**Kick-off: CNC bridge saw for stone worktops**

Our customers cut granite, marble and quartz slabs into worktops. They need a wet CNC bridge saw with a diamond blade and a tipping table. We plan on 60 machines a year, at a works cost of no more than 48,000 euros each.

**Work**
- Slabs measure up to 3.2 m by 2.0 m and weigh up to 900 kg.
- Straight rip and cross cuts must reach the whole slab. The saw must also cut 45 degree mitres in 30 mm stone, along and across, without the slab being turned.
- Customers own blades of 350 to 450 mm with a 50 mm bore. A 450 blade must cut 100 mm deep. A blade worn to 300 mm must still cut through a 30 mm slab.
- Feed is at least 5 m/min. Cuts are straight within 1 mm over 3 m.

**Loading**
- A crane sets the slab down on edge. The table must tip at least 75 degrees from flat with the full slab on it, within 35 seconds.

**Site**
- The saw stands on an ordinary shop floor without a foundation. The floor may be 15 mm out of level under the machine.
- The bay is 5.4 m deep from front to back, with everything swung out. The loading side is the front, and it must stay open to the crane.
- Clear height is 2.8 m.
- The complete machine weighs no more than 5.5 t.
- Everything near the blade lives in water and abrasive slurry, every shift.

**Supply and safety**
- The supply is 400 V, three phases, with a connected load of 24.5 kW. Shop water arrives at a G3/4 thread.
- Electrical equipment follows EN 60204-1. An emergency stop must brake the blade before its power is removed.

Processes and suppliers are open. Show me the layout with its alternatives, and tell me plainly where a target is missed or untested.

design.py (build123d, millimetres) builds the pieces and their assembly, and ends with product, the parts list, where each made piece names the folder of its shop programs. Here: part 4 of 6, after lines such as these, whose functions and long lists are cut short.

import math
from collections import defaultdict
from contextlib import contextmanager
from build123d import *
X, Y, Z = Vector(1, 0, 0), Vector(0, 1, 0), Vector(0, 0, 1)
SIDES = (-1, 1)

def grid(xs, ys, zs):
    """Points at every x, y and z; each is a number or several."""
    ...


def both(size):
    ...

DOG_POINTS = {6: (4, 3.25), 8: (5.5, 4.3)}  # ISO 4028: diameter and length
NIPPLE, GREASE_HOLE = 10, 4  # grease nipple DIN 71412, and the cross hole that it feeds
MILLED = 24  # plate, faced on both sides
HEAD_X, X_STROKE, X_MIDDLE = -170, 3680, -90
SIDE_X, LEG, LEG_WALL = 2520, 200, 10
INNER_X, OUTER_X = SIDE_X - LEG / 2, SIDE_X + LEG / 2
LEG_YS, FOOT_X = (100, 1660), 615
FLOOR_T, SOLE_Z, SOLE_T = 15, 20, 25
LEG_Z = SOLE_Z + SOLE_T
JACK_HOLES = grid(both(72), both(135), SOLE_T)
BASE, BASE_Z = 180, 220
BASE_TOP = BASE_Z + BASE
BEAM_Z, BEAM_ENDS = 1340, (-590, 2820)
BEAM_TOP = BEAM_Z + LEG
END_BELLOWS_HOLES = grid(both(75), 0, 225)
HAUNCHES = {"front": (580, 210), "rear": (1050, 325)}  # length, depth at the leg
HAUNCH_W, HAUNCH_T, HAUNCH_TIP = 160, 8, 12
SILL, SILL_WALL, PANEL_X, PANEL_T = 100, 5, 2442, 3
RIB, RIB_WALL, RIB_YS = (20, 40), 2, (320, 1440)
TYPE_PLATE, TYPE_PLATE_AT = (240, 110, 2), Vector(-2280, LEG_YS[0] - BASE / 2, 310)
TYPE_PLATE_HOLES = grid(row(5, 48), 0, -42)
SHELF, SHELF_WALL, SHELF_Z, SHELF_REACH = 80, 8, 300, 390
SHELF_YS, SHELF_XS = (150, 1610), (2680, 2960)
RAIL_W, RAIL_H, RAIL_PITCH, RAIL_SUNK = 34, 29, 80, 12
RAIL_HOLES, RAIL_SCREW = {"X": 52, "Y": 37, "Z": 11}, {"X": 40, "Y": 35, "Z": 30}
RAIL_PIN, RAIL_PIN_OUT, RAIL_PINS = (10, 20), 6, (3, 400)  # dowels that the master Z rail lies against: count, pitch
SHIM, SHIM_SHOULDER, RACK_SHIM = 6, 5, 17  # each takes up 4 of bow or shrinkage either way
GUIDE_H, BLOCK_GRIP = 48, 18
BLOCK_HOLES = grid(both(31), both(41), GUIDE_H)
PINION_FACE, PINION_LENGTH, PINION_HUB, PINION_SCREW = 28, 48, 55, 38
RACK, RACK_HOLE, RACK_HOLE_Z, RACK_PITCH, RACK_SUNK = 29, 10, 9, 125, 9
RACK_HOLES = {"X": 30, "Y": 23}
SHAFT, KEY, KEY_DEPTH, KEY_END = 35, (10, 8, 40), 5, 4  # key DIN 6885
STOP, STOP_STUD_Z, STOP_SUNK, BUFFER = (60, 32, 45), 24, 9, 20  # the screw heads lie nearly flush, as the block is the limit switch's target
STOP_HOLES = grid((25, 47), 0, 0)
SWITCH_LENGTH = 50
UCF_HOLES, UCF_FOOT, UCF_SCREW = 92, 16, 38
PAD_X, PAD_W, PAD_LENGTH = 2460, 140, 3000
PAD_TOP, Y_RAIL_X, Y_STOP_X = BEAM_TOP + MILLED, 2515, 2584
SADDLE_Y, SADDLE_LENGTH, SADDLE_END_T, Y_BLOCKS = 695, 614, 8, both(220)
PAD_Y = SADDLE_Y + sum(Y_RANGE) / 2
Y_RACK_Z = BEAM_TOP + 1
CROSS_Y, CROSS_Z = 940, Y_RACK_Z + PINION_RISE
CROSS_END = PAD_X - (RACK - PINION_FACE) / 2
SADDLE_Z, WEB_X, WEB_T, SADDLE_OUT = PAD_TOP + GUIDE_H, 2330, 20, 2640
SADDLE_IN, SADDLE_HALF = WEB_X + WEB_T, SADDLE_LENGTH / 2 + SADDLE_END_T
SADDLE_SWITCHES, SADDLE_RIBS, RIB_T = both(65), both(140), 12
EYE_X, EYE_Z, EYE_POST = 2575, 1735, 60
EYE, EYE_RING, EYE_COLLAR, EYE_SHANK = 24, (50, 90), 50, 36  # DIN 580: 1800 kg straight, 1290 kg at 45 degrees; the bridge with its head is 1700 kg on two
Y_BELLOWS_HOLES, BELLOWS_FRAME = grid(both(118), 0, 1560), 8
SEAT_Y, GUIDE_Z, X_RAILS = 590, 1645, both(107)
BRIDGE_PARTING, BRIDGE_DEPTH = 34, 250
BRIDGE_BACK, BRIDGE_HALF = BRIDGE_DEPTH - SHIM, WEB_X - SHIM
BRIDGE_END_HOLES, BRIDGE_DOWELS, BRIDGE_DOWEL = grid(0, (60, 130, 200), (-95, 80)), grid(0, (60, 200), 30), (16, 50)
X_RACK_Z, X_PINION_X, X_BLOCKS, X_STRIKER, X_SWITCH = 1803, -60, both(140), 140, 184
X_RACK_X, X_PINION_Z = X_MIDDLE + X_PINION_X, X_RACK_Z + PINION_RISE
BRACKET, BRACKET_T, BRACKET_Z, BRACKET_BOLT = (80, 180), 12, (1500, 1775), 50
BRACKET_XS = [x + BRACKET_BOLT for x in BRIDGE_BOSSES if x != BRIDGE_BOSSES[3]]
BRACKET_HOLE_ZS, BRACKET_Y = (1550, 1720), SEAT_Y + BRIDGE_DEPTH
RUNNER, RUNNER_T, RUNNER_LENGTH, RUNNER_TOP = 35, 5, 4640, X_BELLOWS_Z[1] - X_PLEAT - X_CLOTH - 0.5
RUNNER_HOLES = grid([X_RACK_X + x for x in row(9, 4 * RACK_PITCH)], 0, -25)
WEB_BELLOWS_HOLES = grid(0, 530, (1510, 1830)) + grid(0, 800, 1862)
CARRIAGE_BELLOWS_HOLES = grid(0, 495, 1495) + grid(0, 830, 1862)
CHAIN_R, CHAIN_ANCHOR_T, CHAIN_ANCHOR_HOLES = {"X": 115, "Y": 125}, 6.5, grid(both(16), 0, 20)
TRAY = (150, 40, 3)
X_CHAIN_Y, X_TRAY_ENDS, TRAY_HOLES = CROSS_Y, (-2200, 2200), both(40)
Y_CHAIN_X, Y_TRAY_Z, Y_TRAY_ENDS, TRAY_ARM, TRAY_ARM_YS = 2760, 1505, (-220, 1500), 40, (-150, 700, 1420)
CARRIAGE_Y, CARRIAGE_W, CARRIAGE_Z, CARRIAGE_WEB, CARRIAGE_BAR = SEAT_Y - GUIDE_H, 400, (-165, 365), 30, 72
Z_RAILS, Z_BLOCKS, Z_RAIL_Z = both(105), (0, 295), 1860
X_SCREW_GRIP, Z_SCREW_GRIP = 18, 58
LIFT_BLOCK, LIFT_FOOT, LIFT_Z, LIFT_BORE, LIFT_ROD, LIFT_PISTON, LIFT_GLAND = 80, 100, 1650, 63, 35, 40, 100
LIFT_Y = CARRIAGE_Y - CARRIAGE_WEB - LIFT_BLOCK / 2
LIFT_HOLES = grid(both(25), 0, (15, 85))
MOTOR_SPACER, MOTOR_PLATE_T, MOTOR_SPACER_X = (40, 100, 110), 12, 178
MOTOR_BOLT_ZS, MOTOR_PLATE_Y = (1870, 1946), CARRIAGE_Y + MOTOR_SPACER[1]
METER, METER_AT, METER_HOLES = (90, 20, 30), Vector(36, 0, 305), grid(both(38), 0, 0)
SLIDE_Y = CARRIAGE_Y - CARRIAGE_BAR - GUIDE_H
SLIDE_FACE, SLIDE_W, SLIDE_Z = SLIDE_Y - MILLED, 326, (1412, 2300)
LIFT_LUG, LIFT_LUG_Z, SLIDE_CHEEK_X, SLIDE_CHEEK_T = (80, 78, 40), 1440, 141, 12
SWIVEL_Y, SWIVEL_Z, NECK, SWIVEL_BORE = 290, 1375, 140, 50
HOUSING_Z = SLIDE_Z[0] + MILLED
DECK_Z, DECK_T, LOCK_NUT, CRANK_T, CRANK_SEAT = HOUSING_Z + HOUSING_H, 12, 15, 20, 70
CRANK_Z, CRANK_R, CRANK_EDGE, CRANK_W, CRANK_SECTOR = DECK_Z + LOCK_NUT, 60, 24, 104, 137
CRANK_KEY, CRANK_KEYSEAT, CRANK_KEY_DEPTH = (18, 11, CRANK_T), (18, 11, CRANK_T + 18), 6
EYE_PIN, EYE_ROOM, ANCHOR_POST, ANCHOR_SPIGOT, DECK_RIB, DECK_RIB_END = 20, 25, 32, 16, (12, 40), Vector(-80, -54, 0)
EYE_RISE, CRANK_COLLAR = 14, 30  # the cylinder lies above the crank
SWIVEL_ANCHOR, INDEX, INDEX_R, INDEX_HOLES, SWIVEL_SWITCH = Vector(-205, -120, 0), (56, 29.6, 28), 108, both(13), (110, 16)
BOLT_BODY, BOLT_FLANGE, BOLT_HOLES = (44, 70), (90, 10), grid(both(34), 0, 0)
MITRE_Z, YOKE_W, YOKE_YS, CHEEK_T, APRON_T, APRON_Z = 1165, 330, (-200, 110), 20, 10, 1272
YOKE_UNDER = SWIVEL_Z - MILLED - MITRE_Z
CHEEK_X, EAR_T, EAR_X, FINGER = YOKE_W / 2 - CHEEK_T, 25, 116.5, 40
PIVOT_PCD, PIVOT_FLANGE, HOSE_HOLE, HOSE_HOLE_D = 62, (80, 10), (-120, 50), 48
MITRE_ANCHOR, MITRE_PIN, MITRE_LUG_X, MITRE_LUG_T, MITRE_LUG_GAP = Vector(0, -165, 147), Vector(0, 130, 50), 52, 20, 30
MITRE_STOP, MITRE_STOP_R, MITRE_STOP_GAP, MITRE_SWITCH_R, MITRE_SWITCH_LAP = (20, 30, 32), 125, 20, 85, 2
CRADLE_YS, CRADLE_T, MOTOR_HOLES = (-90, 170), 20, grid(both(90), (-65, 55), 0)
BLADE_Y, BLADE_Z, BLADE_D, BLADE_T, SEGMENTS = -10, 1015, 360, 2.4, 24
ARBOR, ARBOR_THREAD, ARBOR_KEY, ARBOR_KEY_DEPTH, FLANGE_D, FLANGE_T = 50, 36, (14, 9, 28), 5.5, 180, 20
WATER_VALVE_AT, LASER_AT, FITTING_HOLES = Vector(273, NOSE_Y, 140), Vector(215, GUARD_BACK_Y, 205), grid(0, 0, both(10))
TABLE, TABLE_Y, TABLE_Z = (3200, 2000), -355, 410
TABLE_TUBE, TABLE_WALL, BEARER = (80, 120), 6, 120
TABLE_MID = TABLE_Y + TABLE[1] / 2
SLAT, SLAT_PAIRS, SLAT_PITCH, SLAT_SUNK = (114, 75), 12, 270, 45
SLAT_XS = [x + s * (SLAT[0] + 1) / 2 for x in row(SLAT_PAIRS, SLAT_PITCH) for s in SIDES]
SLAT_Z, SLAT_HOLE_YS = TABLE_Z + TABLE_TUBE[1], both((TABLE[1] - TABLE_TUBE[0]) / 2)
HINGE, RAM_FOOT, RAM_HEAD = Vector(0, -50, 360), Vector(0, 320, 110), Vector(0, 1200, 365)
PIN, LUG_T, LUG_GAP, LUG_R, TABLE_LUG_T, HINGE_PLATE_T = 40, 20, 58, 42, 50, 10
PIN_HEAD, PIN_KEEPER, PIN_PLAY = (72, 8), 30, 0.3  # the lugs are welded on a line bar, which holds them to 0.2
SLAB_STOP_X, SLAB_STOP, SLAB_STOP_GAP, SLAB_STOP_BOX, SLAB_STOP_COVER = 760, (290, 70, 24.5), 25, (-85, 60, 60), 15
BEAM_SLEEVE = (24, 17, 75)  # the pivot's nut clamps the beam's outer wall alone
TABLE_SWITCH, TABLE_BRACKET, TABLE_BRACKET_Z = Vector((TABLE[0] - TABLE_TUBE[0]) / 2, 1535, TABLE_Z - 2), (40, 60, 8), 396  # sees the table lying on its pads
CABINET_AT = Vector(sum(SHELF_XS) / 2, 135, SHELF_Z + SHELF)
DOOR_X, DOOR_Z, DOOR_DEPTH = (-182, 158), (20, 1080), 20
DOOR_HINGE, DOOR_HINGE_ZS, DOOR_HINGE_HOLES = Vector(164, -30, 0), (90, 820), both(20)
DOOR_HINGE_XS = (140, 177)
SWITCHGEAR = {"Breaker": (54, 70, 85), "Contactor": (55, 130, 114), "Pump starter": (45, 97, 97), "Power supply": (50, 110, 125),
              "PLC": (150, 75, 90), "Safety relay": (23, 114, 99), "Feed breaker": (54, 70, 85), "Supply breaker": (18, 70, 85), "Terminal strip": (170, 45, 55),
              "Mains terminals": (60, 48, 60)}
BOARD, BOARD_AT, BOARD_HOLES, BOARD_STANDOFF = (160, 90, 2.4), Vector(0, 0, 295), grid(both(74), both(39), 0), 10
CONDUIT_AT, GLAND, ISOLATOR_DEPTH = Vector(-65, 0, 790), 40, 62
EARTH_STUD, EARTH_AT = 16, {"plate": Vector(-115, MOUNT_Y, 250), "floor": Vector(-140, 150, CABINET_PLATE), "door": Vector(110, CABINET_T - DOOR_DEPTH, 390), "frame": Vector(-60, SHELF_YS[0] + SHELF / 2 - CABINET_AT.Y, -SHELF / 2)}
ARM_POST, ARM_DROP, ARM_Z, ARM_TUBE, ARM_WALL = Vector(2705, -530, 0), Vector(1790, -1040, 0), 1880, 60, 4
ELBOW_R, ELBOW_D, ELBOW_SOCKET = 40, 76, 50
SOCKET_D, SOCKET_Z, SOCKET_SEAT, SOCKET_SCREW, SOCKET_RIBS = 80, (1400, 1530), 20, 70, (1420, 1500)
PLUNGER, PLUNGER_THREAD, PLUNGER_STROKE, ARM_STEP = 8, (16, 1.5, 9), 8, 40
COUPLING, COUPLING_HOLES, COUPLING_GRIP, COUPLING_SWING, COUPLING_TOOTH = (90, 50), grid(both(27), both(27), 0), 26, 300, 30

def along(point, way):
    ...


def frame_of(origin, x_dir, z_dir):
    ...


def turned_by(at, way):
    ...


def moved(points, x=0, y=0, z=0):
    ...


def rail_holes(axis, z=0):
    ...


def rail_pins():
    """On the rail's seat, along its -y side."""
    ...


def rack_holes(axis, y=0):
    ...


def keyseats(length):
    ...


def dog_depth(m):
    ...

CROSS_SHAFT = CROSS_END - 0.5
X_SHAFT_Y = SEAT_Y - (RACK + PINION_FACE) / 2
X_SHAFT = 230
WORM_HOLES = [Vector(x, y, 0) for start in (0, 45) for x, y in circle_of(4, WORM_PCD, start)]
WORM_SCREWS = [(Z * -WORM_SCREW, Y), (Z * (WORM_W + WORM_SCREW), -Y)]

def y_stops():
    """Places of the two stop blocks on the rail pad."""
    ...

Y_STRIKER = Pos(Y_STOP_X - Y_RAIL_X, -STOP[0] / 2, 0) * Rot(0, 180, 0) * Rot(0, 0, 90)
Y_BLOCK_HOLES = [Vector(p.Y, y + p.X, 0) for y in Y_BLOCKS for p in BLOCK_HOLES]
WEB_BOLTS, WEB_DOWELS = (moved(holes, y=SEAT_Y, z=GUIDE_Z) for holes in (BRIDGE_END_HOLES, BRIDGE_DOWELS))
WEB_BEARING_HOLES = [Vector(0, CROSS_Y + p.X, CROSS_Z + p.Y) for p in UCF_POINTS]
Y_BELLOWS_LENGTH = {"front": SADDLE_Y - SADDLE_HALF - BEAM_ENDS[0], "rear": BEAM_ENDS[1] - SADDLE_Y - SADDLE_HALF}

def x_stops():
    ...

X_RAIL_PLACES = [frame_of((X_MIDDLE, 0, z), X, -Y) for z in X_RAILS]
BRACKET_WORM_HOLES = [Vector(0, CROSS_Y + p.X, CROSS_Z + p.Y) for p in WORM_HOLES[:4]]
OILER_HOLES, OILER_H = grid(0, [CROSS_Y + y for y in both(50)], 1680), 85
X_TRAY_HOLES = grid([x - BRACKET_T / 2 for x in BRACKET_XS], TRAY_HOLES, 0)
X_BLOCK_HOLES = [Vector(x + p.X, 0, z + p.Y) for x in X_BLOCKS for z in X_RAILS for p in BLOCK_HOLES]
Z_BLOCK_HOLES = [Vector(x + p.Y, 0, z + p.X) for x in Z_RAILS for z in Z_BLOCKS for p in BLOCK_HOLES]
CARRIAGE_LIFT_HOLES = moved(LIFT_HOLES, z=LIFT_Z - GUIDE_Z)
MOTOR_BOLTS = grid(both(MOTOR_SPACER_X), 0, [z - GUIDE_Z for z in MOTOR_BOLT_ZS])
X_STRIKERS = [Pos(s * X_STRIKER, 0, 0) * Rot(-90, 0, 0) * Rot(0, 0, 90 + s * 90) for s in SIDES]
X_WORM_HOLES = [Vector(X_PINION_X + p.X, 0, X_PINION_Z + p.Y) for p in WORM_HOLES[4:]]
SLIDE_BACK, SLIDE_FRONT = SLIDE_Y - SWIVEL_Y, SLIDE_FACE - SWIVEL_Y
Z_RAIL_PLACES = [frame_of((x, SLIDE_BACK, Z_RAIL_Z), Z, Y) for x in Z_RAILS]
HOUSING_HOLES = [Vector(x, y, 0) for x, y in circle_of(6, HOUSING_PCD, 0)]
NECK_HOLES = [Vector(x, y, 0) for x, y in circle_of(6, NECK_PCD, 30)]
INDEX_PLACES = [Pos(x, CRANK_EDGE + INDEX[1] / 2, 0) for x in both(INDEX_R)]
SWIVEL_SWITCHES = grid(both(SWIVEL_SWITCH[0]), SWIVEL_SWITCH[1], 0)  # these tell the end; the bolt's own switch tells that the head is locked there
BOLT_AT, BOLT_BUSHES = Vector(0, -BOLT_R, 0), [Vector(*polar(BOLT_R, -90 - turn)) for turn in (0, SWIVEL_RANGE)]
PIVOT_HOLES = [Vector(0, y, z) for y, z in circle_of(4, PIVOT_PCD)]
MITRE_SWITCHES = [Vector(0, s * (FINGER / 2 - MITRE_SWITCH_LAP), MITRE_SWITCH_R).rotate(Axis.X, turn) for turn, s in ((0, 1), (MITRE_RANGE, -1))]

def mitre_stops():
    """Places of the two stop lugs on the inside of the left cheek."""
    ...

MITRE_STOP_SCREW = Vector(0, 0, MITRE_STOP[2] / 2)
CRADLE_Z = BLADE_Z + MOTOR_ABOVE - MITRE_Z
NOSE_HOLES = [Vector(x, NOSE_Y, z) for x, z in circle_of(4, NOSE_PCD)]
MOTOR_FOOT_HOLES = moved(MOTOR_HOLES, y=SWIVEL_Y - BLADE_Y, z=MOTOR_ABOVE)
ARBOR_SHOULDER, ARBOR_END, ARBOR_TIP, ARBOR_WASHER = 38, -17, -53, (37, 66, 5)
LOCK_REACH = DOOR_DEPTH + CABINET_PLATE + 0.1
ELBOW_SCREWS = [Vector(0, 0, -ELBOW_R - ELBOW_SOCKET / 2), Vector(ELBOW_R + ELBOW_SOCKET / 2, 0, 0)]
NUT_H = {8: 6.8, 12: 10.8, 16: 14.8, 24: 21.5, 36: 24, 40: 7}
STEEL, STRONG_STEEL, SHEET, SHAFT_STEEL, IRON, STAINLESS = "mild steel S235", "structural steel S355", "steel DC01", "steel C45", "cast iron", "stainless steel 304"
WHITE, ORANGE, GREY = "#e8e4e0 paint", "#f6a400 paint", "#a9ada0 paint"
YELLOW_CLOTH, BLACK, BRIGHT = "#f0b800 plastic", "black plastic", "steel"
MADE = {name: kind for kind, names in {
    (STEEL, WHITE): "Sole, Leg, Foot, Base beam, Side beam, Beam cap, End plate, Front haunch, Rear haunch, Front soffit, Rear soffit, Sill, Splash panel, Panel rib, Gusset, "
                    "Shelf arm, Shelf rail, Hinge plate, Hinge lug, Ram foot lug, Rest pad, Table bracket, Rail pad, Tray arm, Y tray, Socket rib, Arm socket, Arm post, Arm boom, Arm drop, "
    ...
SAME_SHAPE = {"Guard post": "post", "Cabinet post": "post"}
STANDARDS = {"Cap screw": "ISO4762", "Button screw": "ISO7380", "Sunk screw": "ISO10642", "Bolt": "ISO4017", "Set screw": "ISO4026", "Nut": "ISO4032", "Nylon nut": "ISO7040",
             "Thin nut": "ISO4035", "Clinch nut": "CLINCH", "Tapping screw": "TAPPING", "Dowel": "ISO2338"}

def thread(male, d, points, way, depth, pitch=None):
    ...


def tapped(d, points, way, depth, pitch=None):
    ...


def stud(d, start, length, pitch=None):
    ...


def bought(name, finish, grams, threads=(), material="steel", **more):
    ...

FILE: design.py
def catalogue():
    rail, rack = "profile rail size 35 (HGR35), hardened and ground, with hole caps", "helical rack module 3, 19.53 deg right hand, hardened"
    worm = {"X": "worm gear motor 075, 50:1, 400 V 1.5 kW, with encoder", "Y": "worm gear motor 075, 60:1, 400 V 1.5 kW, with brake and encoder"}
    cylinder = {"table": "hydraulic cylinder 100/50 x 610 with spherical eyes and a hose-burst valve in each port", "swivel": "hydraulic cylinder 40/20 x 88", "mitre": "hydraulic cylinder 50/25 x 92",
                "lift": "hydraulic cylinder 63/35 x 365 with flanged load-holding valve and position transducer 24 V"}
    index, plunger = "single-acting hydraulic locking cylinder 28/20 x 18 with switch 24 V", "index plunger M16 x 1.5, pin 8"
    motor, bearing, taper = "saw motor 400 V 18.5 kW 2900 rpm, arbor 50", "flange bearing UCF207", "taper roller bearing 32016"
    bellows, chain, neck = "pleated way bellows with end frames and stiffeners, coated fabric", "cable chain 130 x 60 with end brackets", stud(22, -2, 26, 1)
    parts = {
        "Guide block": bought("flanged guide block size 35 (HGW35), with wipers", BRIGHT, 1600, tapped(10, BLOCK_HOLES, -Z, BLOCK_GRIP)),
        "Bearing housing": bought(bearing, "#2c5a3c paint", 1200),
        "Bearing insert": bought(bearing, BRIGHT, 450, tapped(6, [(0, 24, UCF_SCREW)], -Y, 6.5)),
        "Drive key": bought("key DIN 6885 A 10 x 8 x 40", BRIGHT, 24), "Crank key": bought("key DIN 6885 B 18 x 11 x 20", BRIGHT, 31), "Arbor key": bought("key DIN 6885 A 14 x 9 x 28", BRIGHT, 25),
        "Buffer": bought("rubber buffer 30 x 20 with M8 stud", "black rubber", 28, stud(8, 0, 10), "rubber"),
        "Proximity switch": bought("inductive proximity switch M12 x 1, 4 mm range, 24 V PNP", "nickel", 25, stud(12, SWITCH_LENGTH - 10, SWITCH_LENGTH - 10, 1), "brass"),
        "Eye bolt": bought("eye bolt DIN 580 M24", "zinc steel", 870, stud(EYE, 0, EYE_SHANK)),
        "Grease nipple": bought("grease nipple DIN 71412 A M10", "zinc steel", 7, stud(NIPPLE, 0, 5.5)),
        "Dog screw M6x12": bought("set screw with dog point ISO 4028 M6 x 12", "blackened steel", 2, stud(6, 0, 12 - DOG_POINTS[6][1])),
        "Dog screw M8x16": bought("set screw with dog point ISO 4028 M8 x 16", "blackened steel", 4, stud(8, 0, 16 - DOG_POINTS[8][1])),
        "Index body": bought(index, "black paint", 950), "Index bolt": bought(index, "chrome", 210), "Index bush": bought("hardened bush DIN 179 A 20 x 30 x 20", BRIGHT, 60),
        "Plunger body": bought(plunger, "zinc steel", 35, stud(PLUNGER_THREAD[0], 0, PLUNGER_THREAD[2], PLUNGER_THREAD[1])), "Plunger pin": bought(plunger, "#d8d8d4 plastic", 25),
        "Circlip 20": bought("circlip DIN 471 20", "blackened steel", 1.3, material="spring steel", flexible=True),
        "Circlip 40": bought("circlip DIN 471 40", "blackened steel", 7, material="spring steel", flexible=True),
        "Hose grommet": bought("rubber grommet for a hole of 48", "black rubber", 20, material="rubber EPDM"),
        "Slot grommet": bought("rubber grommet for a slot of 150 x 76", "black rubber", 20, material="rubber EPDM"),
        "Hose tail": bought("hose tail M16 for a hose of 16 bore, with its crimped sleeve", "brass", 85, stud(16, 0, 16), "brass"),
        "Arbor washer": bought("washer ISO 7089 36", "#c8961e paint", 92),
        "Sleeve": bought("spacer sleeve 12 x 6.4 x 30", "aluminium", 7, material="aluminium"),
        "Beam sleeve": bought("spacer sleeve 24 x 17 x 75", "zinc steel", 133),
        "Pendant grommet": bought("rubber sleeve grommet for a hole of 48", "black rubber", 25, material="rubber EPDM"),
        "Earth stud": bought("earth weld stud M6 x 16 with ring terminal and nut", "zinc steel", 10),
        "Energy chain X": bought(chain, BLACK, 3200, material="PA6-GF30"), "Energy chain Y": bought(chain, BLACK, 3000, material="PA6-GF30"),
        "Chain anchor": bought(chain, BLACK, 45, tapped(5, moved(CHAIN_ANCHOR_HOLES, y=TRAY[2]), Y, CHAIN_ANCHOR_T), "PA6-GF30"),
        "Y bellows frame": bought(bellows, YELLOW_CLOTH, 660, tapped(8, moved(END_BELLOWS_HOLES, z=BEAM_Z), Y, BELLOWS_FRAME), "aluminium"),
        "X bellows frame": bought(bellows, YELLOW_CLOTH, 860, tapped(6, CARRIAGE_BELLOWS_HOLES, X, BELLOWS_FRAME), "aluminium"),
        "Junction box": bought("junction box IP66 with terminals, 24 V", "#d8d8d4 plastic", 400, material="PC"),
        "Oiler": bought("timed guide oiler 24 V 20 W, 0.5 l", "#d8d8d4 plastic", 1400, material="PA6"),
        "Oil meter": bought("oil distributor with nine metering valves", "brass", 380, material="brass"),
        "Valve block": bought("valve block, one proportional and three NG3 solenoid valves 24 V 8 W with lock, flow and reducing valves", "blackened steel", 9000),
        "Power pack": bought("hydraulic power pack 400 V 3 kW, 19 l/min, relief valve 80 bar, with table valve 24 V and its lock valve", "#27466e paint", 85000),
        "Water inlet": bought("water inlet G3/4 with strainer and pressure switch 24 V", "brass", 1100, material="brass"),
        "Lift barrel": bought(cylinder["lift"], "black paint", 11500, tapped(12, moved(LIFT_HOLES, y=LIFT_BLOCK / 2), -Y, 17)),
        "Lift rod": bought(cylinder["lift"], "chrome", 5000, stud(24, -20, 46)),
        "Taper cone": bought(taper, BRIGHT, 850), "Taper cup": bought(taper, BRIGHT, 420),
        "Shaft seal": bought("lip seal 100 x 130 x 12 NBR", "black rubber", 55, material="rubber NBR"),
        "Lock nut": bought("lock nut KM16, M80 x 2, self-locking", BRIGHT, 380, tapped(80, [(0, 0, 0)], Z, LOCK_NUT, 2)),
        "Shoulder screw M12x70": bought("shoulder screw ISO 7379 16 x 70", "blackened steel", 160, stud(12, -70, 18)),
        "Flange bolt M6x40": bought("flange bolt DIN 6921 M6 x 40, A2", STAINLESS, 13, stud(6, -22, 18), STAINLESS),
        "Knob M6x10": bought("star knob M6 x 10", BLACK, 10, stud(6, 0, 10), "PA6"), "Knob M8x16": bought("star knob M8 x 16", BLACK, 22, stud(8, 0, 16), "PA6"),
        "Spindle motor": bought(motor, "#30343a paint", 85000, tapped(8, NOSE_HOLES, Y, 18) + tapped(12, MOTOR_FOOT_HOLES, -Z, 24)),
        "Spindle rotor": bought(motor, BRIGHT, 32000, stud(ARBOR_THREAD, ARBOR_END, ARBOR_END - ARBOR_TIP, 2)),
        "Arbor nut": bought("hexagon nut M36 x 2, left hand", "#c8961e paint", 300, tapped(ARBOR_THREAD, [(0, 0, 0)], Z, NUT_H[ARBOR_THREAD], 2)),
        "Blade": bought("segmented diamond blade 360 x 50", "#8a8c84 paint", 1900),
        "Nozzle": bought("jointed coolant nozzle", "#23264e plastic", 45, thread(True, 12, [(0, 0, 0)], X, 12), "acetal (POM)"),
        "Water valve": bought("water solenoid valve G1/2, 24 V 8 W", BLACK, 380, tapped(5, FITTING_HOLES, Y, 10), "brass"),
        "Laser": bought("line laser 24 V 5 mW with its clamp", "black paint", 130, tapped(5, FITTING_HOLES, -Y, 10), "aluminium"),
        "Slab": bought("granite slab 30 mm", "#cbbfa6 paint", 320000, material="stone", prop=True),
        "Door leaf": bought("cabinet hinge 180 deg", BLACK, 70, tapped(5, grid(DOOR_HINGE_XS[0] - DOOR_HINGE.X, -DOOR_HINGE.Y - DOOR_DEPTH, DOOR_HINGE_HOLES), -Y, 9), "zinc"),
        "Cabinet leaf": bought("cabinet hinge 180 deg", BLACK, 200, material="zinc"),
        "Door seal": bought("foam door gasket 7 x 25", "black rubber", 60, material="foam"),
        "Lock housing": bought("quarter-turn lock for a double-bit key", BLACK, 45, stud(22, -2, 13, 1), "zinc"),
        "Lock spindle": bought("quarter-turn lock for a double-bit key", BLACK, 45, tapped(5, [(0, 0, -LOCK_REACH - 2.5)], Z, 12), "zinc"),
        "Lock cam": bought("cam for a quarter-turn lock", "zinc steel", 20),
        "Isolator": bought("lockable handle for a door isolator", "#c89018 plastic", 70, neck, "PA6"),
        "Isolator body": bought("door isolator switch 400 V 63 A, 3 poles", "#d8d8d4 plastic", 250, tapped(22, [(0, 0, 0)], Z, 30, 1), "PA6"),
        "Lamp": bought("pilot lamp 22 mm, 24 V", "#c02828 plastic", 30, neck, "PC"),
        "Button": bought("push button 22 mm, 24 V", BLACK, 30, neck, "PA6"),
        "Stop button": bought("emergency stop button 22 mm, two NC contacts, 24 V", "#c02828 plastic", 45, neck, "PA6"),
        "Joystick": bought("joystick switch 22 mm, 24 V", BLACK, 50, neck, "PA6"),
        "Conduit gland": bought("conduit gland M40 x 1.5 with cord grip", BLACK, 30, stud(GLAND, -2, 12, 1.5), "PA6"),
        "Gland nut": bought("gland nut M40 x 1.5", BLACK, 8, tapped(GLAND, [(0, 0, 0)], Z, NUT_H[GLAND], 1.5), "PA6"),
        "Panel nut": bought("panel nut M22 x 1", BLACK, 2, tapped(22, [(0, 0, 0)], Z, 6, 1), "PA6"),
        "Spindle inverter": bought("inverter 400 V 18.5 kW with brake chopper and safe torque off", "#34383c plastic", 6500, material="PC"),
        "Braking resistor": bought("braking resistor 30 ohm, 10 kJ a stop, aluminium clad", "aluminium", 300, material="aluminium"),
        "Louvre": bought("louvre with filter mat", "#a9ada0 plastic", 50, material="ABS"),
        "Feed inverter": bought("inverter 400 V 1.5 kW with encoder input, brake relay and safe torque off", "#34383c plastic", 1000, material="PC"),
        "DIN rail": bought("top-hat rail 35 x 7.5", "zinc steel", 95),
        "Standoff": bought("hexagon standoff M3 x 10", "brass", 2, stud(3, 0, 6) + tapped(3, [(0, 0, BOARD_STANDOFF)], -Z, 7), "brass"),
        "Cable entry": bought("cable entry frame with four grommets and strain relief", BLACK, 160, material="PA6"),
        "Filter fan": bought("filter fan 24 V 25 W, 250 m3/h", "#b4b8ac plastic", 1700, material="ABS"), "Outlet filter": bought("outlet filter", "#b4b8ac plastic", 600, material="ABS"),
        "Elbow": bought("support arm elbow for 60 mm tube", WHITE, 750, tapped(8, moved(ELBOW_SCREWS, y=-ELBOW_D / 2), Y, 8), "aluminium"),
        "Coupling flange": bought("support arm swivel coupling with friction brake", WHITE, 180, tapped(6, COUPLING_HOLES, Z, 12), "aluminium"),
        "Coupling neck": bought("support arm swivel coupling with friction brake", WHITE, 200, tapped(8, [(0, 38, COUPLING[1] - COUPLING_GRIP / 2)], -Y, 8), "aluminium"),
        "Screen case": bought("touch panel 7 inch, 24 V 8 W", BLACK, 600, material="ABS"), "Screen glass": bought("touch panel 7 inch, 24 V 8 W", "#48c8f0 plastic", 80, material="glass"),
    }
    for axis, count in RAIL_HOLES.items():
        parts[f"{axis} rail"] = bought(rail, BRIGHT, 480 * count)
    for axis, count in RACK_HOLES.items():
        parts[f"{axis} rack"] = bought(rack, "blackened steel", 720 * count)
        parts[f"{axis} gearmotor"] = bought(worm[axis], "#30343a paint", 27000, tapped(8, WORM_HOLES, Z, 16))
        parts[f"{axis} worm wheel"] = bought(worm[axis], BRIGHT, 4500, [t for p, way in WORM_SCREWS for t in tapped(6, [p + way * 25], -way, 7.5)])
    for name, grams in {"X rail": 2300, "Y rail": 1650, "X rack": 730, "Y rack": 560, "Stop": 22, "Bracket": 230, "End": 620}.items():
        parts[f"{name} shim"] = bought("steel-filled epoxy levelling resin, poured", "#4a4a48 plastic", grams, material="steel-filled epoxy")
    for use, barrel, rod in (("table", 21000, 15500), ("swivel", 1050, 560), ("mitre", 1650, 950)):
        parts[f"{use.title()} barrel"], parts[f"{use.title()} rod"] = bought(cylinder[use], "black paint", barrel), bought(cylinder[use], "chrome", rod)
    for end, length in Y_BELLOWS_LENGTH.items():
        parts[f"Pleated bellows {end}"] = bought(bellows, YELLOW_CLOTH, round(1.6 * length), tapped(6, moved(Y_BELLOWS_HOLES, y=length), -Y, BELLOWS_FRAME), "fabric")
    for side, name in zip(SIDES, ("left", "right")):
        parts[f"Pleated bellows {name}"] = bought(bellows, YELLOW_CLOTH, 5000, tapped(6, moved(WEB_BELLOWS_HOLES, x=side * WEB_X), -X * side, BELLOWS_FRAME), "fabric")
    ratings = {"Breaker": "circuit breaker 400 V 63 A, 3 poles", "Contactor": "safety contactor 400 V 65 A, coil 24 V", "Pump starter": "motor starter 400 V 3 kW with its own breaker, 10 A", "Power supply": "power supply 230 V to 24 V 240 W, short-circuit proof",
               "PLC": "PLC 24 V, 32 inputs, 24 outputs, two fast counters, analogue input and output", "Safety relay": "safety relay 24 V, two channels, with instant and delayed contacts",
               "Feed breaker": "circuit breaker 400 V 16 A, 3 poles", "Supply breaker": "circuit breaker 230 V 4 A", "Terminal strip": "terminal blocks 400 V 24 A with earth terminals",
               "Mains terminals": "terminal blocks 400 V 76 A under a screwed cover"}
    for name, (w, d, h) in SWITCHGEAR.items():
        parts[name] = bought(ratings[name], "#d8d8d4 plastic", round(w * d * h / 1400), material="PA6")
    return parts


def piece(name, parts):
    if name in MADE:
        return {"folder": SAME_SHAPE.get(name, name.lower().replace(" ", "_")), "material": MADE[name][0], "finish": MADE[name][1]}
    kind, _, size = name.rpartition(" ")
    return parts.get(name) or {"bought": f"{STANDARDS[kind]} {size}", "finish": "zinc steel"}


# Putting it together: each call places copies, gives them their body, and is a step of the order.
# Screws on the bridge, the head and the drives are set with thread-locking compound

PLACES, BODIES, JOINS, ORDER = defaultdict(list), defaultdict(list), [], []
BENCHES, HERE = [ORDER], Location()


def enter(body, name, places):
    places = places if isinstance(places, list) else [places]
    names = [f"{name}-{len(PLACES[name]) + k + 1}" for k in range(len(places))]
    PLACES[name] += places
    BODIES[body] += names
    return names


def step(names, way, travel=100):
    """way is where it comes from, or a list of moves from its place outward."""
    BENCHES[-1].append({"put": names, "path": [list(move) for move in way]} if isinstance(way, list) else {"put": names, "from": list(way), "travel": travel})


def join(kind, these, those):
    JOINS.extend([a, b, kind] for a in these for b in those)


def put(body, name, places, way=Z, travel=100, weld=()):
    names = enter(body, name, places)
    step(names, way, travel)
    join("weld", names, weld)
    return names


def unit(way, travel, *parts):
    """The parts of one bought unit, each as (body, name, place)."""
    names = [enter(*part)[0] for part in parts]
    step(names, way, travel)
    return names


def fasten(body, name, seats, out, at=HERE, clear=4, then=()):
    """Screws or nuts on their seats; out is the side that they come from, clear how far beyond their length, and then the rest of their way."""
    way, travel = turned_by(at, out), clear + (float(name.rpartition("x")[2]) if "x" in name[-4:] else 20)
    return put(body, name, [at * along(p, out) for p in seats], [way * travel, *then] if then else way, travel)


def clinch(body, m, seats, out, sheet, at=HERE):
    join("press", put(body, f"Clinch nut M{m}", [at * along(p, out) for p in seats], turned_by(at, out), 6), sheet)


def weld_earth_stud(body, where, out, to):
    put(body, "Earth stud", along(CABINET_AT + EARTH_AT[where], out), [out * 40, -Y * 250] if where == "floor" else out, 40, weld=to)


def fasten_singly(body, name, seats, *more, **options):
    for seat in seats:
        fasten(body, name, [seat], *more, **options)


@contextmanager
def bench(name, way=Z, travel=100):
    BENCHES.append([])
    yield
    steps = BENCHES.pop()
    BENCHES[-1].append({"group": name, "steps": steps})
    step(["@" + name], way, travel)


def facing(side):
    return Rot(0, 0, 90 - 90 * side)


def hand(side):
    return "left" if side < 0 else "right"

def weld_side_frame(s):
    x = s * SIDE_X
    beam = put("frame", "Side beam", Pos(x, BEAM_ENDS[0], BEAM_Z + LEG / 2))
    legs = [put("frame", "Leg", Pos(x, y, LEG_Z), -Z, weld=beam) for y in LEG_YS]
    for e, end, leg, y, tip in zip(SIDES, HAUNCHES, legs, LEG_YS, BEAM_ENDS):
        put("frame", "Sole", Pos(x, y, SOLE_Z), -Z, weld=leg)
        put("frame", "Beam cap", Pos(x, tip, BEAM_Z) * facing(-e), Y * e, weld=beam)
        root, (length, depth) = Pos(x, y + e * LEG / 2, BEAM_Z) * facing(-e), HAUNCHES[end]
        cheeks = put("frame", f"{end.title()} haunch", [root * Pos(v, 0, 0) for v in (HAUNCH_W / 2, -HAUNCH_W / 2 - HAUNCH_T)], -Z, weld=leg + beam)
        put("frame", f"{end.title()} soffit", root * Pos(0, 0, -depth) * Rot(-math.degrees(math.atan2(depth - HAUNCH_TIP, length)), 0, 0), -Z, weld=cheeks)
    middle = sum(LEG_YS) / 2
    sill = put("frame", "Sill", Pos(s * (PANEL_X + PANEL_T + SILL / 2), middle, BASE_TOP + SILL / 2), X * s, 250, weld=legs[0] + legs[1])
    panel = put("frame", "Splash panel", Pos(s * (PANEL_X + PANEL_T / 2), middle, BASE_TOP), -X * s, weld=legs[0] + legs[1] + sill + beam)
    put("frame", "Panel rib", [Pos(s * (PANEL_X - RIB[0] / 2), y, BASE_TOP) for y in RIB_YS], -X * s, weld=panel)
    put("frame", "Rail pad", Pos(s * PAD_X, PAD_Y, BEAM_TOP) * facing(s), weld=beam)
    return beam, legs


def weld_frame():
    (_, left_legs), (right_beam, right_legs) = (weld_side_frame(s) for s in SIDES)
    for e, y, left, right in zip(SIDES, LEG_YS, left_legs, right_legs):
        beam = put("frame", "Base beam", Pos(0, y, BASE_Z + BASE / 2), Y * e, 250, weld=left + right)
        for s, leg in zip(SIDES, (left, right)):
            x = s * FOOT_X
            put("frame", "Gusset", Pos(s * INNER_X, y, BASE_TOP) * facing(s), weld=leg + beam)
            foot = put("frame", "Foot", Pos(x, y, LEG_Z), -Z, weld=beam)
            put("frame", "Sole", Pos(x, y, SOLE_Z), -Z, weld=foot)
            if e > 0:
                put("frame", "Rest pad", Pos(x, TABLE_Y + TABLE[1] - TABLE_TUBE[0] / 2 + 10, BASE_TOP), weld=beam)
                continue
            plate = put("frame", "Hinge plate", Pos(x, y - BASE / 2, LEG_Z), -Y, weld=beam + foot)
            put("frame", "Hinge lug", lug_pair(HINGE, x), -Y, weld=plate)
            put("frame", "Ram foot lug", lug_pair(RAM_FOOT, x), Y, weld=foot)
    put("frame", "Table bracket", Pos(TABLE_SWITCH.X, LEG_YS[1] - BASE / 2, TABLE_BRACKET_Z) * Rot(180, 0, 0), -Y, weld=beam)
    arms = [put("frame", "Shelf arm", Pos(OUTER_X, y, SHELF_Z + SHELF / 2), X, weld=leg)[0] for y, leg in zip(SHELF_YS, right_legs)]
    put("frame", "Shelf rail", [Pos(x, SHELF_YS[0] + SHELF / 2, SHELF_Z + SHELF / 2) for x in SHELF_XS], weld=arms)
    weld_earth_stud("frame", "frame", Y, arms[:1])
    arms = put("frame", "Tray arm", [Pos(OUTER_X, y, Y_TRAY_Z - TRAY_ARM / 2) for y in TRAY_ARM_YS], X, weld=right_beam)
    put("frame", "Y tray", Pos(Y_CHAIN_X, 0, Y_TRAY_Z), weld=arms)
    ribs = put("frame", "Socket rib", [Pos(ARM_POST + Z * z) for z in SOCKET_RIBS], X, weld=right_beam)
    put("frame", "Arm socket", Pos(ARM_POST + Z * SOCKET_Z[0]), X, weld=ribs)


def lug_pair(pin, x):
    return [Pos(pin + X * (x + v)) for v in both((LUG_GAP + LUG_T) / 2)]


def stand_frame():
    feet = grid((-SIDE_X, -FOOT_X, FOOT_X, SIDE_X), LEG_YS, 0)
    plates = put("frame", "Floor plate", [Pos(p) for p in feet])
    with bench("frame", Z, 200):
        weld_frame()
        for foot, plate in zip(feet, plates):
            fasten("frame", "Nut M24", JACK_HOLES, Z, Pos(foot + Z * SOLE_Z))
            join("rests", fasten("frame", "Bolt M24x70", moved(JACK_HOLES, z=FLOOR_T + 70 - SOLE_T), Z, Pos(foot)), [plate])
    put("frame", "Type plate", Pos(TYPE_PLATE_AT), -Y)
    fasten("frame", "Button screw M6x12", moved(TYPE_PLATE_HOLES, y=-TYPE_PLATE[2]), -Y, Pos(TYPE_PLATE_AT))
    return plates


def press_dowels(body, size, points, out, stands, into, at=HERE):
    """points lie on the face that they stand out of."""
    d, length = size
    join("press", put(body, f"Dowel {d}x{length}", [at * along(p + out * (stands - length), out) for p in points], turned_by(at, out), length), into)


def pour(body, name, places, onto):
    names = enter(body, name, places)
    BENCHES[-1].append({"put": names, "in_place": "poured"})
    join("glue", names, onto)


def fit_rail(body, axis, at):
    put(body, f"{axis} rail", at, turned_by(at, Z))
    fasten(body, f"Cap screw M8x{RAIL_SCREW[axis]}", rail_holes(axis, RAIL_H - RAIL_SUNK), Z, at)


def fit_rack(body, axis, at, onto):
    pour(body, f"{axis} rack shim", at, onto)
    put(body, f"{axis} rack", at, turned_by(at, -Y))
    fasten(body, "Cap screw M8x45", rack_holes(axis, RACK_SUNK - RACK / 2), -Y, at, 30)


def fit_stop_block(body, at, screw="Cap screw M8x50"):
    names = put(body, "Stop block", at, turned_by(at, Z), 60)
    fasten(body, screw, moved(STOP_HOLES, z=STOP[2] - STOP_SUNK), Z, at, 20)
    return names


def fit_buffer(body, at, onto):
    pour(body, "Stop shim", at, onto)
    fit_stop_block(body, at, "Cap screw M8x55")
    return put(body, "Buffer", at * along((0, 0, STOP_STUD_Z), -X), turned_by(at, -X), 15)[0]


def fit_switches(body, faces, out, nut, at=HERE):
    """nut is how far behind the switch's face its lock nut bears."""
    put(body, "Proximity switch", [at * along(p, out) for p in faces], turned_by(at, out), 40)
    put(body, "Thin nut M12x1", [at * along(p + out * nut, out) for p in faces], turned_by(at, out), SWITCH_LENGTH - nut + 2)


def fit_y_guides():
    buffers = []
    for k, s in enumerate(SIDES, 1):
        pad, rail = [f"Rail pad-{k}"], Pos(s * Y_RAIL_X, PAD_Y, PAD_TOP) * Rot(0, 0, 90)
        pour("frame", "Y rail shim", rail, pad)
        fit_rail("frame", "Y", rail)
        fit_rack("frame", "Y", Pos(s * (PAD_X - RACK / 2), PAD_Y, Y_RACK_Z) * Rot(0, 0, -90 * s), pad)
        buffers = [fit_buffer("frame", Pos(s * PAD_X, PAD_Y, BEAM_TOP) * facing(s) * at, pad) for at in y_stops()]
        for y in Y_BLOCKS[::-1]:
            put("bridge", "Guide block", Pos(s * Y_RAIL_X, SADDLE_Y + y, PAD_TOP) * Rot(0, 0, 90), -Y, 1250)
    return buffers


def cylinder_places(foot, head, pin):
    way = (head - foot).normalized()
    return [frame_of(p, way, way.cross(pin)) for p in (foot, head)]


def fit_hinge_pin(body, centre):
    half = LUG_GAP / 2 + LUG_T
    pin = put(body, "Hinge pin", frame_of(centre + X * half, Z, X), X, 115)
    fasten(body, "Cap screw M6x20", [centre + Vector(half + PIN_HEAD[1], 0, PIN_KEEPER)], X)
    fasten(body, "Grease nipple", [centre + X * (half + PIN_HEAD[1])], X)
    join("snap", put(body, "Circlip 40", along(centre - X * (half + 0.6), -X), -X, 12), pin)


def fit_table():
    fit_switches("frame", [TABLE_SWITCH], -Z, TABLE_SWITCH.Z - TABLE_BRACKET_Z + TABLE_BRACKET[2])
    for s in SIDES:
        foot, head = cylinder_places(RAM_FOOT + X * s * FOOT_X, RAM_HEAD + X * s * FOOT_X, -X * s)
        unit(Z, 200, (f"{hand(s)} ram", "Table barrel", foot), (f"{hand(s)} ram rod", "Table rod", head))
        fit_hinge_pin("frame", foot.position)
    z, reach = TABLE_Z + TABLE_TUBE[1] / 2, (TABLE[1] - TABLE_TUBE[0]) / 2
    with bench("table", Z, 300):
        beams = put("table", "Table beam", [Pos(0, TABLE_MID + e * reach, z) * facing(-e) for e in SIDES])
        ends = [put("table", "Table end", Pos(s * (TABLE[0] - TABLE_TUBE[0]) / 2, TABLE_MID, z) * Rot(0, 0, 90 * s), X * s, weld=beams) for s in SIDES]
        bearers = put("table", "Table bearer", [Pos(s * FOOT_X, TABLE_MID, z) for s in SIDES], Z, 150, weld=beams)
        put("table", "Middle tie", Pos(0, TABLE_MID, z), Z, 150, weld=bearers)
        lugs = []
        for s, end, bearer in zip(SIDES, ends, bearers):
            put("table", "Outer tie", Pos(s * (TABLE[0] / 2 - TABLE_TUBE[0] + FOOT_X + BEARER / 2) / 2, TABLE_MID, z), Z, 150, weld=end + [bearer])
            lugs.append(put("table", "Table lug", Pos(HINGE + X * s * FOOT_X), -Z, weld=[bearer]))
            put("table", "Ram head lug", lug_pair(RAM_HEAD, s * FOOT_X), -Z, weld=[bearer])
            pivot = Pos(s * SLAB_STOP_X, TABLE_Y, z)
            seat = put("table", "Slab stop seat", pivot * Pos(0, -SLAB_STOP_GAP / 2, 0) * facing(s), -Y, weld=beams[:1])
            put("table", "Slab stop cover", pivot * Pos(0, -SLAB_STOP_GAP - SLAB_STOP_COVER / 2, 0) * facing(s), -Y, weld=seat)
        for s, table_lug in zip(SIDES, lugs):
            for e in SIDES:
                join("press", put("table", "Bush", along(HINGE + X * (s * FOOT_X + e * TABLE_LUG_T / 2), X * e), X * e, 40), table_lug)
            pivot = Pos(s * SLAB_STOP_X, TABLE_Y, z)
            put(f"{hand(s)} slab stop", "Slab stop", pivot * Pos(0, -SLAB_STOP_GAP / 2, 0) * facing(s), Z, 120)
            fasten("table", "Bolt M16x150", [(0, -SLAB_STOP_GAP - SLAB_STOP_COVER, 0)], -Y, pivot)
            put("table", "Beam sleeve", pivot * along((0, TABLE_WALL, 0), Y), Y, BEAM_SLEEVE[2] + 35)
            fasten("table", "Nylon nut M16", [(0, TABLE_WALL + BEAM_SLEEVE[2], 0)], Y, pivot, 15)
    for s in SIDES:
        fit_hinge_pin("frame", HINGE + X * s * FOOT_X)
        fit_hinge_pin("table", RAM_HEAD + X * s * FOOT_X)
    slats = put("table", "Slat", [Pos(x, TABLE_MID, SLAT_Z) for x in SLAT_XS])
    fasten("table", "Flange bolt M6x40", grid(SLAT_XS, SLAT_HOLE_YS, SLAT_Z + SLAT[1] - SLAT_SUNK), Z, Pos(0, TABLE_MID, 0))
    return slats


CARRIAGE_AT, CARRIAGE_BACK = Pos(HEAD_X, CARRIAGE_Y, GUIDE_Z), Pos(HEAD_X, 0, 0)


def build_carriage():
    put("carriage", "Carriage", CARRIAGE_AT)
    put("carriage", "Guide block", [Pos(HEAD_X + x, SEAT_Y, GUIDE_Z + z) * Rot(90, 0, 0) for x in X_BLOCKS for z in X_RAILS], Y)
    fasten("carriage", "Cap screw M10x35", moved(X_BLOCK_HOLES, y=-X_SCREW_GRIP), -Y, CARRIAGE_AT)
    put("carriage", "Guide block", [frame_of((HEAD_X + x, SLIDE_Y, GUIDE_Z + z), Z, Y) for x in Z_RAILS for z in Z_BLOCKS], -Y)
    fasten("carriage", "Cap screw M10x70", moved(Z_BLOCK_HOLES, y=Z_SCREW_GRIP - CARRIAGE_BAR), Y, CARRIAGE_AT)
    unit(-Y, 150, ("carriage", "Lift barrel", Pos(HEAD_X, LIFT_Y, LIFT_Z)), ("slide", "Lift rod", Pos(HEAD_X, LIFT_Y, LIFT_LUG_Z + LIFT_LUG[2])))
    fasten("carriage", "Cap screw M12x30", moved(CARRIAGE_LIFT_HOLES, y=-14), Y, CARRIAGE_AT)
    fit_switches("carriage", grid(both(X_SWITCH), 2, 0), -Y, CARRIAGE_WEB + 2, CARRIAGE_AT)
    put("carriage", "Oil meter", CARRIAGE_AT * Pos(METER_AT), Y)
    fasten("carriage", "Cap screw M5x30", moved(METER_HOLES, y=METER[1]), Y, CARRIAGE_AT * Pos(METER_AT))
    return [fit_stop_block("carriage", CARRIAGE_AT * at)[0] for at in X_STRIKERS]


def fit_key(body, name, at, radius, z, depth=KEY_DEPTH):
    put(body, name, at * Pos(radius - depth, 0, z), turned_by(at, X), 20)


def fit_dog_screw(body, m, length, point, out, at):
    fasten(body, f"Dog screw M{m}x{length}", [point + out * (SHAFT / 2 - dog_depth(m) + length)], out, at)


def fit_pinion(body, at):
    """at: the end of the shaft, with z along the shaft."""
    fit_key(body, "Drive key", at, SHAFT / 2, KEY_END + KEY[2] / 2)
    names = put(body, "Pinion", at, turned_by(at, -Z), 60)
    fit_dog_screw(body, 8, 16, Z * PINION_SCREW, Y, at)
    return names


def fit_flange_bearing(at, way, travel):
    unit(way, travel, ("bridge", "Bearing housing", at), ("cross shaft", "Bearing insert", at))
    fasten("cross shaft", "Set screw M6x6", [(0, SHAFT / 2 + 6, UCF_SCREW)], Y, at)


def build_y_drive():
    """The whole line of shafts, with the brackets and bearings threaded on."""
    outer_left, left, middle, right, outer_right = BRACKET_XS
    axis, wheel = Vector(0, CROSS_Y, CROSS_Z), frame_of((middle, CROSS_Y, CROSS_Z), Z, X)
    unit(Y, 100, ("bridge", "Y gearmotor", frame_of(axis + X * middle, -Z, X)), ("cross shaft", "Y worm wheel", wheel))
    put("bridge", "Bridge bracket", Pos(middle, 0, 0), -X)
    fasten("bridge", "Cap screw M8x25", moved(BRACKET_WORM_HOLES, x=middle - BRACKET_T), -X)
    ends = [frame_of(axis + X * s * CROSS_END, Z, -X * s) for s in SIDES]
    for s, end in zip(SIDES, ends):
        with bench(f"{hand(s)} half shaft", X * s, 120):
            put("cross shaft", "Cross shaft", end)
            fit_key("cross shaft", "Drive key", end, SHAFT / 2, keyseats(CROSS_SHAFT)[1])
    for point, out in WORM_SCREWS:
        fit_dog_screw("cross shaft", 6, 12, point, out, wheel)
    for s, xs, end in zip(SIDES, ((left, outer_left), (right, outer_right)), ends):
        for x in xs:
            travel = CROSS_END + 100 - s * x
            if s > 0:
                put("bridge", "Bridge bracket", Pos(x, 0, 0), X, travel)
            fit_flange_bearing(frame_of(axis + X * x, Z, X), X * s, travel)
            if s < 0:
                put("bridge", "Bridge bracket", Pos(x, 0, 0), -X, travel)
            fasten("bridge", "Cap screw M12x30", moved(WEB_BEARING_HOLES, x=x + UCF_FOOT), X, clear=35)
        fit_flange_bearing(frame_of(axis + X * s * WEB_X, Z, -X * s), X * s, 200)
        fit_pinion("cross shaft", end)


Y_SWITCHES = moved(grid(Y_STOP_X, SADDLE_SWITCHES, SADDLE_Z - 2), y=SADDLE_Y)


def build_saddle(s):
    web = put("bridge", "Saddle web", Pos(s * (WEB_X + WEB_T / 2) - WEB_T / 2, 0, 0))
    flat = Pos(s * Y_RAIL_X, SADDLE_Y, SADDLE_Z) * (HERE if s > 0 else Pos(0, 0, MILLED) * Rot(0, 180, 0))
    plate = put("bridge", "Saddle plate" if s > 0 else "Left saddle plate", flat, X * s, weld=web)
    put("bridge", "Saddle rib", [Pos(s * SADDLE_IN, SADDLE_Y + y, SADDLE_Z + MILLED) * facing(s) for y in SADDLE_RIBS], weld=web + plate)
    for e in SIDES:
        put("bridge", "Saddle end", Pos(s * SIDE_X, SADDLE_Y + e * (SADDLE_HALF - SADDLE_END_T / 2), 0) * facing(s), Y * e, weld=web + plate)
    put("bridge", "Eye post", Pos(s * EYE_X, SADDLE_Y, SADDLE_Z + MILLED), weld=plate)
    put("bridge", "Eye bolt", Pos(s * EYE_X, SADDLE_Y, EYE_Z), Z, 45)
    if s > 0:
        fit_switches("bridge", Y_SWITCHES, Z, MILLED + 2)
    return fit_stop_block("bridge", Pos(s * Y_STOP_X - Y_STRIKER.position.X, SADDLE_Y, SADDLE_Z) * Y_STRIKER)[0]


def build_x_drive():
    back = MOTOR_PLATE_Y + MOTOR_PLATE_T
    plate = put("carriage", "Motor plate", Pos(HEAD_X, MOTOR_PLATE_Y, 0))
    put("carriage", "Motor spacer", [Pos(HEAD_X + x, CARRIAGE_Y, sum(MOTOR_BOLT_ZS) / 2) for x in both(MOTOR_SPACER_X)], -Y, weld=plate)
    seat = Vector(HEAD_X + X_PINION_X, back, X_PINION_Z)
    wheel, end = frame_of(seat, Z, Y), frame_of((seat.X, X_SHAFT_Y, seat.Z), Z, Y)
    unit(Y, 100, ("carriage", "X gearmotor", frame_of(seat, -X, Y)), ("x pinion", "X worm wheel", wheel))
    fasten("carriage", "Cap screw M8x25", moved(X_WORM_HOLES, HEAD_X, MOTOR_PLATE_Y), -Y)
    with bench("x shaft", -Y, 250):
        put("x pinion", "X shaft", end)
        fit_key("x pinion", "Drive key", end, SHAFT / 2, keyseats(X_SHAFT)[1])
    front, (point, out) = WORM_SCREWS
    fit_dog_screw("x pinion", 6, 12, *front, wheel)
    fasten("x pinion", "Set screw M6x8", [point + out * (SHAFT / 2 + 8)], out, wheel)
    return fit_pinion("x pinion", end)[0]


def fit_bridge():
    seats = Pos(0, SEAT_Y, GUIDE_Z)
    with bench("bridge", Z, 300):
        casting = put("bridge", "Bridge", seats)
        pour("bridge", "X rail shim", [seats * at for at in X_RAIL_PLACES], casting)
        for at in X_RAIL_PLACES:
            fit_rail("bridge", "X", seats * at)
        fit_rack("bridge", "X", Pos(X_RACK_X, SEAT_Y - RACK / 2, X_RACK_Z), casting)
        runner = Pos(0, SEAT_Y + BRIDGE_PARTING, RUNNER_TOP)
        put("bridge", "Front runner", runner, Y)
        fasten("bridge", "Button screw M6x16", moved(RUNNER_HOLES, y=RUNNER_T), Y, runner)
        with bench("carriage", X, 2750):
            x_strikers = build_carriage()
        x_buffers = [fit_buffer("bridge", seats * at, casting) for at in x_stops()]
        pour("bridge", "Bracket shim", [Pos(x, 0, 0) for x in BRACKET_XS], casting)
        with bench("y drive", Y, 200):
            build_y_drive()
        fasten("bridge", "Bolt M12x40", grid([x - BRACKET_BOLT for x in BRACKET_XS], BRACKET_Y + BRACKET_T, BRACKET_HOLE_ZS), Y)
        for s in SIDES:
            press_dowels("bridge", BRIDGE_DOWEL, moved(WEB_DOWELS, x=s * BRIDGE_HALF), X * s, SHIM + WEB_T, casting)
            with bench(f"{hand(s)} saddle", X * s, 200):
                y_striker = build_saddle(s)
            pour("bridge", "End shim", seats * Pos(s * (WEB_X - SHIM / 2), 0, 0), casting)
            fasten_singly("bridge", "Bolt M16x55", moved(WEB_BOLTS, x=s * SADDLE_IN), X * s)
            fasten("bridge", "Cap screw M12x35", moved(WEB_BEARING_HOLES, x=s * (WEB_X - UCF_FOOT)), -X * s, clear=35)
        put("bridge", "Oiler", Pos(BRACKET_XS[-1], 0, 0), Y, 200)
        fasten("bridge", "Cap screw M6x16", moved(OILER_HOLES, x=BRACKET_XS[-1] + 4), X)
        tray = Pos(0, X_CHAIN_Y, BRACKET_Z[1])
        with bench("x tray", Y, 200):
            put("bridge", "Rear runner", Pos(0, X_CHAIN_Y - TRAY[0] / 2, RUNNER_TOP) * Rot(180, 0, 0), -Y, weld=put("bridge", "X tray", tray))
        fasten("bridge", "Button screw M5x12", moved(X_TRAY_HOLES, z=TRAY[2]), Z, tray)
    for s in SIDES:
        fasten("bridge", "Cap screw M10x40", moved(Y_BLOCK_HOLES, s * Y_RAIL_X, SADDLE_Y, SADDLE_Z + MILLED), Z)
    with bench("x drive", Z, 250):
        pinion = build_x_drive()
    fasten("carriage", "Cap screw M12x50", moved(MOTOR_BOLTS, y=-CARRIAGE_WEB), -Y, CARRIAGE_AT)
    return list(zip(x_strikers, x_buffers)), y_striker, pinion


SWIVEL_AT = Pos(HEAD_X, SWIVEL_Y, 0)
SWIVEL_EYE_Z = CRANK_Z + CRANK_T + EYE_RISE + EYE_ROOM / 2
SWIVEL_ENDS = [(SWIVEL_AT * Pos(p + Z * SWIVEL_EYE_Z)).position for p in (SWIVEL_ANCHOR, Y * CRANK_R)]


def build_slide():
    at = SWIVEL_AT
    plate = put("slide", "Slide plate", at)
    put("slide", "Lift lug", Pos(HEAD_X, SLIDE_Y, LIFT_LUG_Z), Y, weld=plate)
    shelf = put("slide", "Swivel shelf", at * Pos(0, 0, SLIDE_Z[0]), -Y, weld=plate)
    put("slide", "Slide cheek", [at * Pos(x, SLIDE_FRONT, HOUSING_Z) for x in both(SLIDE_CHEEK_X + SLIDE_CHEEK_T / 2)], weld=plate + shelf)
    press_dowels("slide", RAIL_PIN, rail_pins(), Z, RAIL_PIN_OUT, plate, at * Z_RAIL_PLACES[1])
    for place in Z_RAIL_PLACES[::-1]:  # the master rail is pushed against its dowels, and the other one is set parallel to it
        fit_rail("slide", "Z", at * place)
    with bench("swivel housing", Z, 150):
        housing = put("slide", "Swivel housing", at * Pos(0, 0, HOUSING_Z))
        for way, z in ((Z, HOUSING_Z), (-Z, DECK_Z)):
            place = at * along((0, 0, z), way)
            unit(-way, 60, ("slide", "Taper cup", place), ("yoke", "Taper cone", place))
        join("press", put("slide", "Shaft seal", at * Pos(0, 0, SLIDE_Z[0]), -Z, 30), housing)
    fasten("slide", "Cap screw M10x30", moved(HOUSING_HOLES, z=SLIDE_Z[0] + 11), -Z, at)
    put("yoke", "Swivel shaft", at * Pos(0, 0, SWIVEL_Z), -Z, 220)
    put("yoke", "Lock nut", at * Pos(0, 0, DECK_Z), Z, 60)
    top, eyes, under = at * Pos(0, 0, DECK_Z + DECK_T), at * Pos(0, 0, SWIVEL_EYE_Z - EYE_ROOM / 2), at * Pos(BOLT_AT + Z * DECK_Z)
    with bench("swivel deck", Z, 120):
        deck = put("slide", "Swivel deck", at * Pos(0, 0, DECK_Z))
        post = put("slide", "Anchor post", eyes * Pos(SWIVEL_ANCHOR), weld=deck)
        put("slide", "Deck rib", at * frame_of(SWIVEL_ANCHOR + Z * DECK_Z, DECK_RIB_END - SWIVEL_ANCHOR, Z), -Z, weld=deck)
        fit_switches("slide", moved(SWIVEL_SWITCHES, z=1.5), -Z, DECK_T + 1.5, top)
        unit(-Z, 60, ("slide", "Index body", under), ("index bolt", "Index bolt", under))
        fasten("slide", "Cap screw M8x20", moved(BOLT_HOLES, z=-BOLT_FLANGE[1]), -Z, under, 60)
    fasten("slide", "Sunk screw M10x25", HOUSING_HOLES, Z, top)
    for place in INDEX_PLACES:
        put("slide", "Index block", top * place, Z, 60)
        fasten("slide", "Cap screw M12x40", grid(INDEX_HOLES, 0, INDEX[2]), Z, top * place)
    for s in SIDES:
        fit_key("yoke", "Crank key", at * facing(s), CRANK_SEAT / 2, CRANK_Z + CRANK_T / 2, CRANK_KEY_DEPTH)
    with bench("crank", Z, 60):
        crank = put("yoke", "Crank", at * Pos(0, 0, CRANK_Z))
        pin = put("yoke", "Crank pin", eyes * Pos(0, CRANK_R, 0), weld=crank)
        join("press", put("yoke", "Index bush", [at * Pos(p + Z * CRANK_Z) for p in BOLT_BUSHES], -Z, 30), crank)
    fasten("yoke", "Set screw M8x10", [(CRANK_SEAT / 2 - CRANK_KEY_DEPTH + CRANK_KEY[1] + 10, 0, CRANK_Z + CRANK_T / 2)], X, at)
    foot, head = cylinder_places(*SWIVEL_ENDS, Z)
    unit(Z, 80, ("swivel cylinder", "Swivel barrel", foot), ("swivel rod", "Swivel rod", head))
    for body, place, holder in (("slide", foot, post), ("yoke", head, pin)):
        join("snap", put(body, "Circlip 20", Pos(place.position + Z * (EYE_ROOM / 2 + 0.05)), Z, 10), holder)


MITRE_AT, BLADE_AT = Pos(HEAD_X, SWIVEL_Y, MITRE_Z), Pos(HEAD_X, BLADE_Y, BLADE_Z)
MITRE_ENDS = [(MITRE_AT * Pos(p + X * MITRE_LUG_X)).position for p in (MITRE_ANCHOR, MITRE_PIN)]
CLEVIS = MITRE_LUG_GAP + 2 * MITRE_LUG_T


def clevis(pin):
    return [Pos(pin + X * v) for v in both((CLEVIS - MITRE_LUG_T) / 2)]


def fit_yoke_and_cradle():
    at, stop_screws = MITRE_AT, []
    with bench("yoke", -Z, 60):
        plate = put("yoke", "Yoke plate", at * Pos(0, 0, YOKE_UNDER))
        put("yoke", "Anchor lug", clevis(MITRE_ENDS[0]), -Z, weld=plate)
        cheeks = [put("yoke", f"{hand(s).title()} cheek", at * Pos(s * CHEEK_X, 0, 0), -Z, weld=plate)[0] for s in SIDES]
        put("yoke", "Apron", at * Pos(0, YOKE_YS[0], 0), -Y, weld=plate + cheeks)
        stops = [at * Pos(-CHEEK_X, 0, 0) * place for place in mitre_stops()]
        put("yoke", "Stop lug", stops, X, 40, weld=cheeks[:1])
        for place in stops:
            fasten("yoke", "Nut M8", [MITRE_STOP_SCREW], -X, place)
            stop_screws += fasten("yoke", "Bolt M8x25", [MITRE_STOP_SCREW + X * (5.3 - MITRE_STOP_GAP)], -X, place)
        fit_switches("yoke", moved(MITRE_SWITCHES, x=CHEEK_X - 1.5), X, CHEEK_T + 1.5, at)
        join("snap", put("yoke", "Hose grommet", at * along((YOKE_W / 2, *HOSE_HOLE), X), X, 30), cheeks[1:])
    fasten("yoke", "Cap screw M12x30", moved(NECK_HOLES, z=YOKE_UNDER + 12), -Z, at, 20)
    with bench("cradle", -Z, 260):
        plate = put("cradle", "Cradle plate", at * Pos(0, 0, CRADLE_Z))
        put("cradle", "Lever lug", clevis(MITRE_ENDS[1]), weld=plate)
        ears = [put("cradle", "Cradle ear", at * Pos(s * (EAR_X + EAR_T / 2), 0, 0), X * s, weld=plate) for s in SIDES]
        for s, ear in zip(SIDES, ears):
            join("press", put("cradle", "Bush", at * along((s * (EAR_X + EAR_T), 0, 0), X * s), X * s, 40), ear)
        unit(-Z, 150, ("cradle", "Spindle motor", BLADE_AT), ("spindle", "Spindle rotor", BLADE_AT * frame_of((0, 0, 0), Z, Y)))
        fasten("cradle", "Cap screw M12x40", moved(MOTOR_HOLES, z=CRADLE_Z + CRADLE_T), Z, at)
    for s in SIDES:
        put("yoke", "Pivot pin", at * frame_of((s * YOKE_W / 2, 0, 0), Y, X * s), X * s, 60)
        fasten("yoke", "Cap screw M8x25", moved(PIVOT_HOLES, x=s * (YOKE_W / 2 + PIVOT_FLANGE[1])), X * s, at)
        fasten("yoke", "Grease nipple", [X * s * (YOKE_W / 2 + PIVOT_FLANGE[1])], X * s, at)
    foot, head = cylinder_places(*MITRE_ENDS, -X)
    unit([Z * 18, Y * 400], 0, ("mitre cylinder", "Mitre barrel", foot), ("mitre rod", "Mitre rod", head))
    for body, pin, away in zip(("yoke", "cradle"), MITRE_ENDS, ([-Z * 70, -Y * 200], [Y * 200])):
        fasten(body, "Shoulder screw M12x70", [pin - X * CLEVIS / 2], -X, clear=22, then=away)
        fasten(body, "Nylon nut M12", [pin + X * CLEVIS / 2], X, then=away)
    return stop_screws
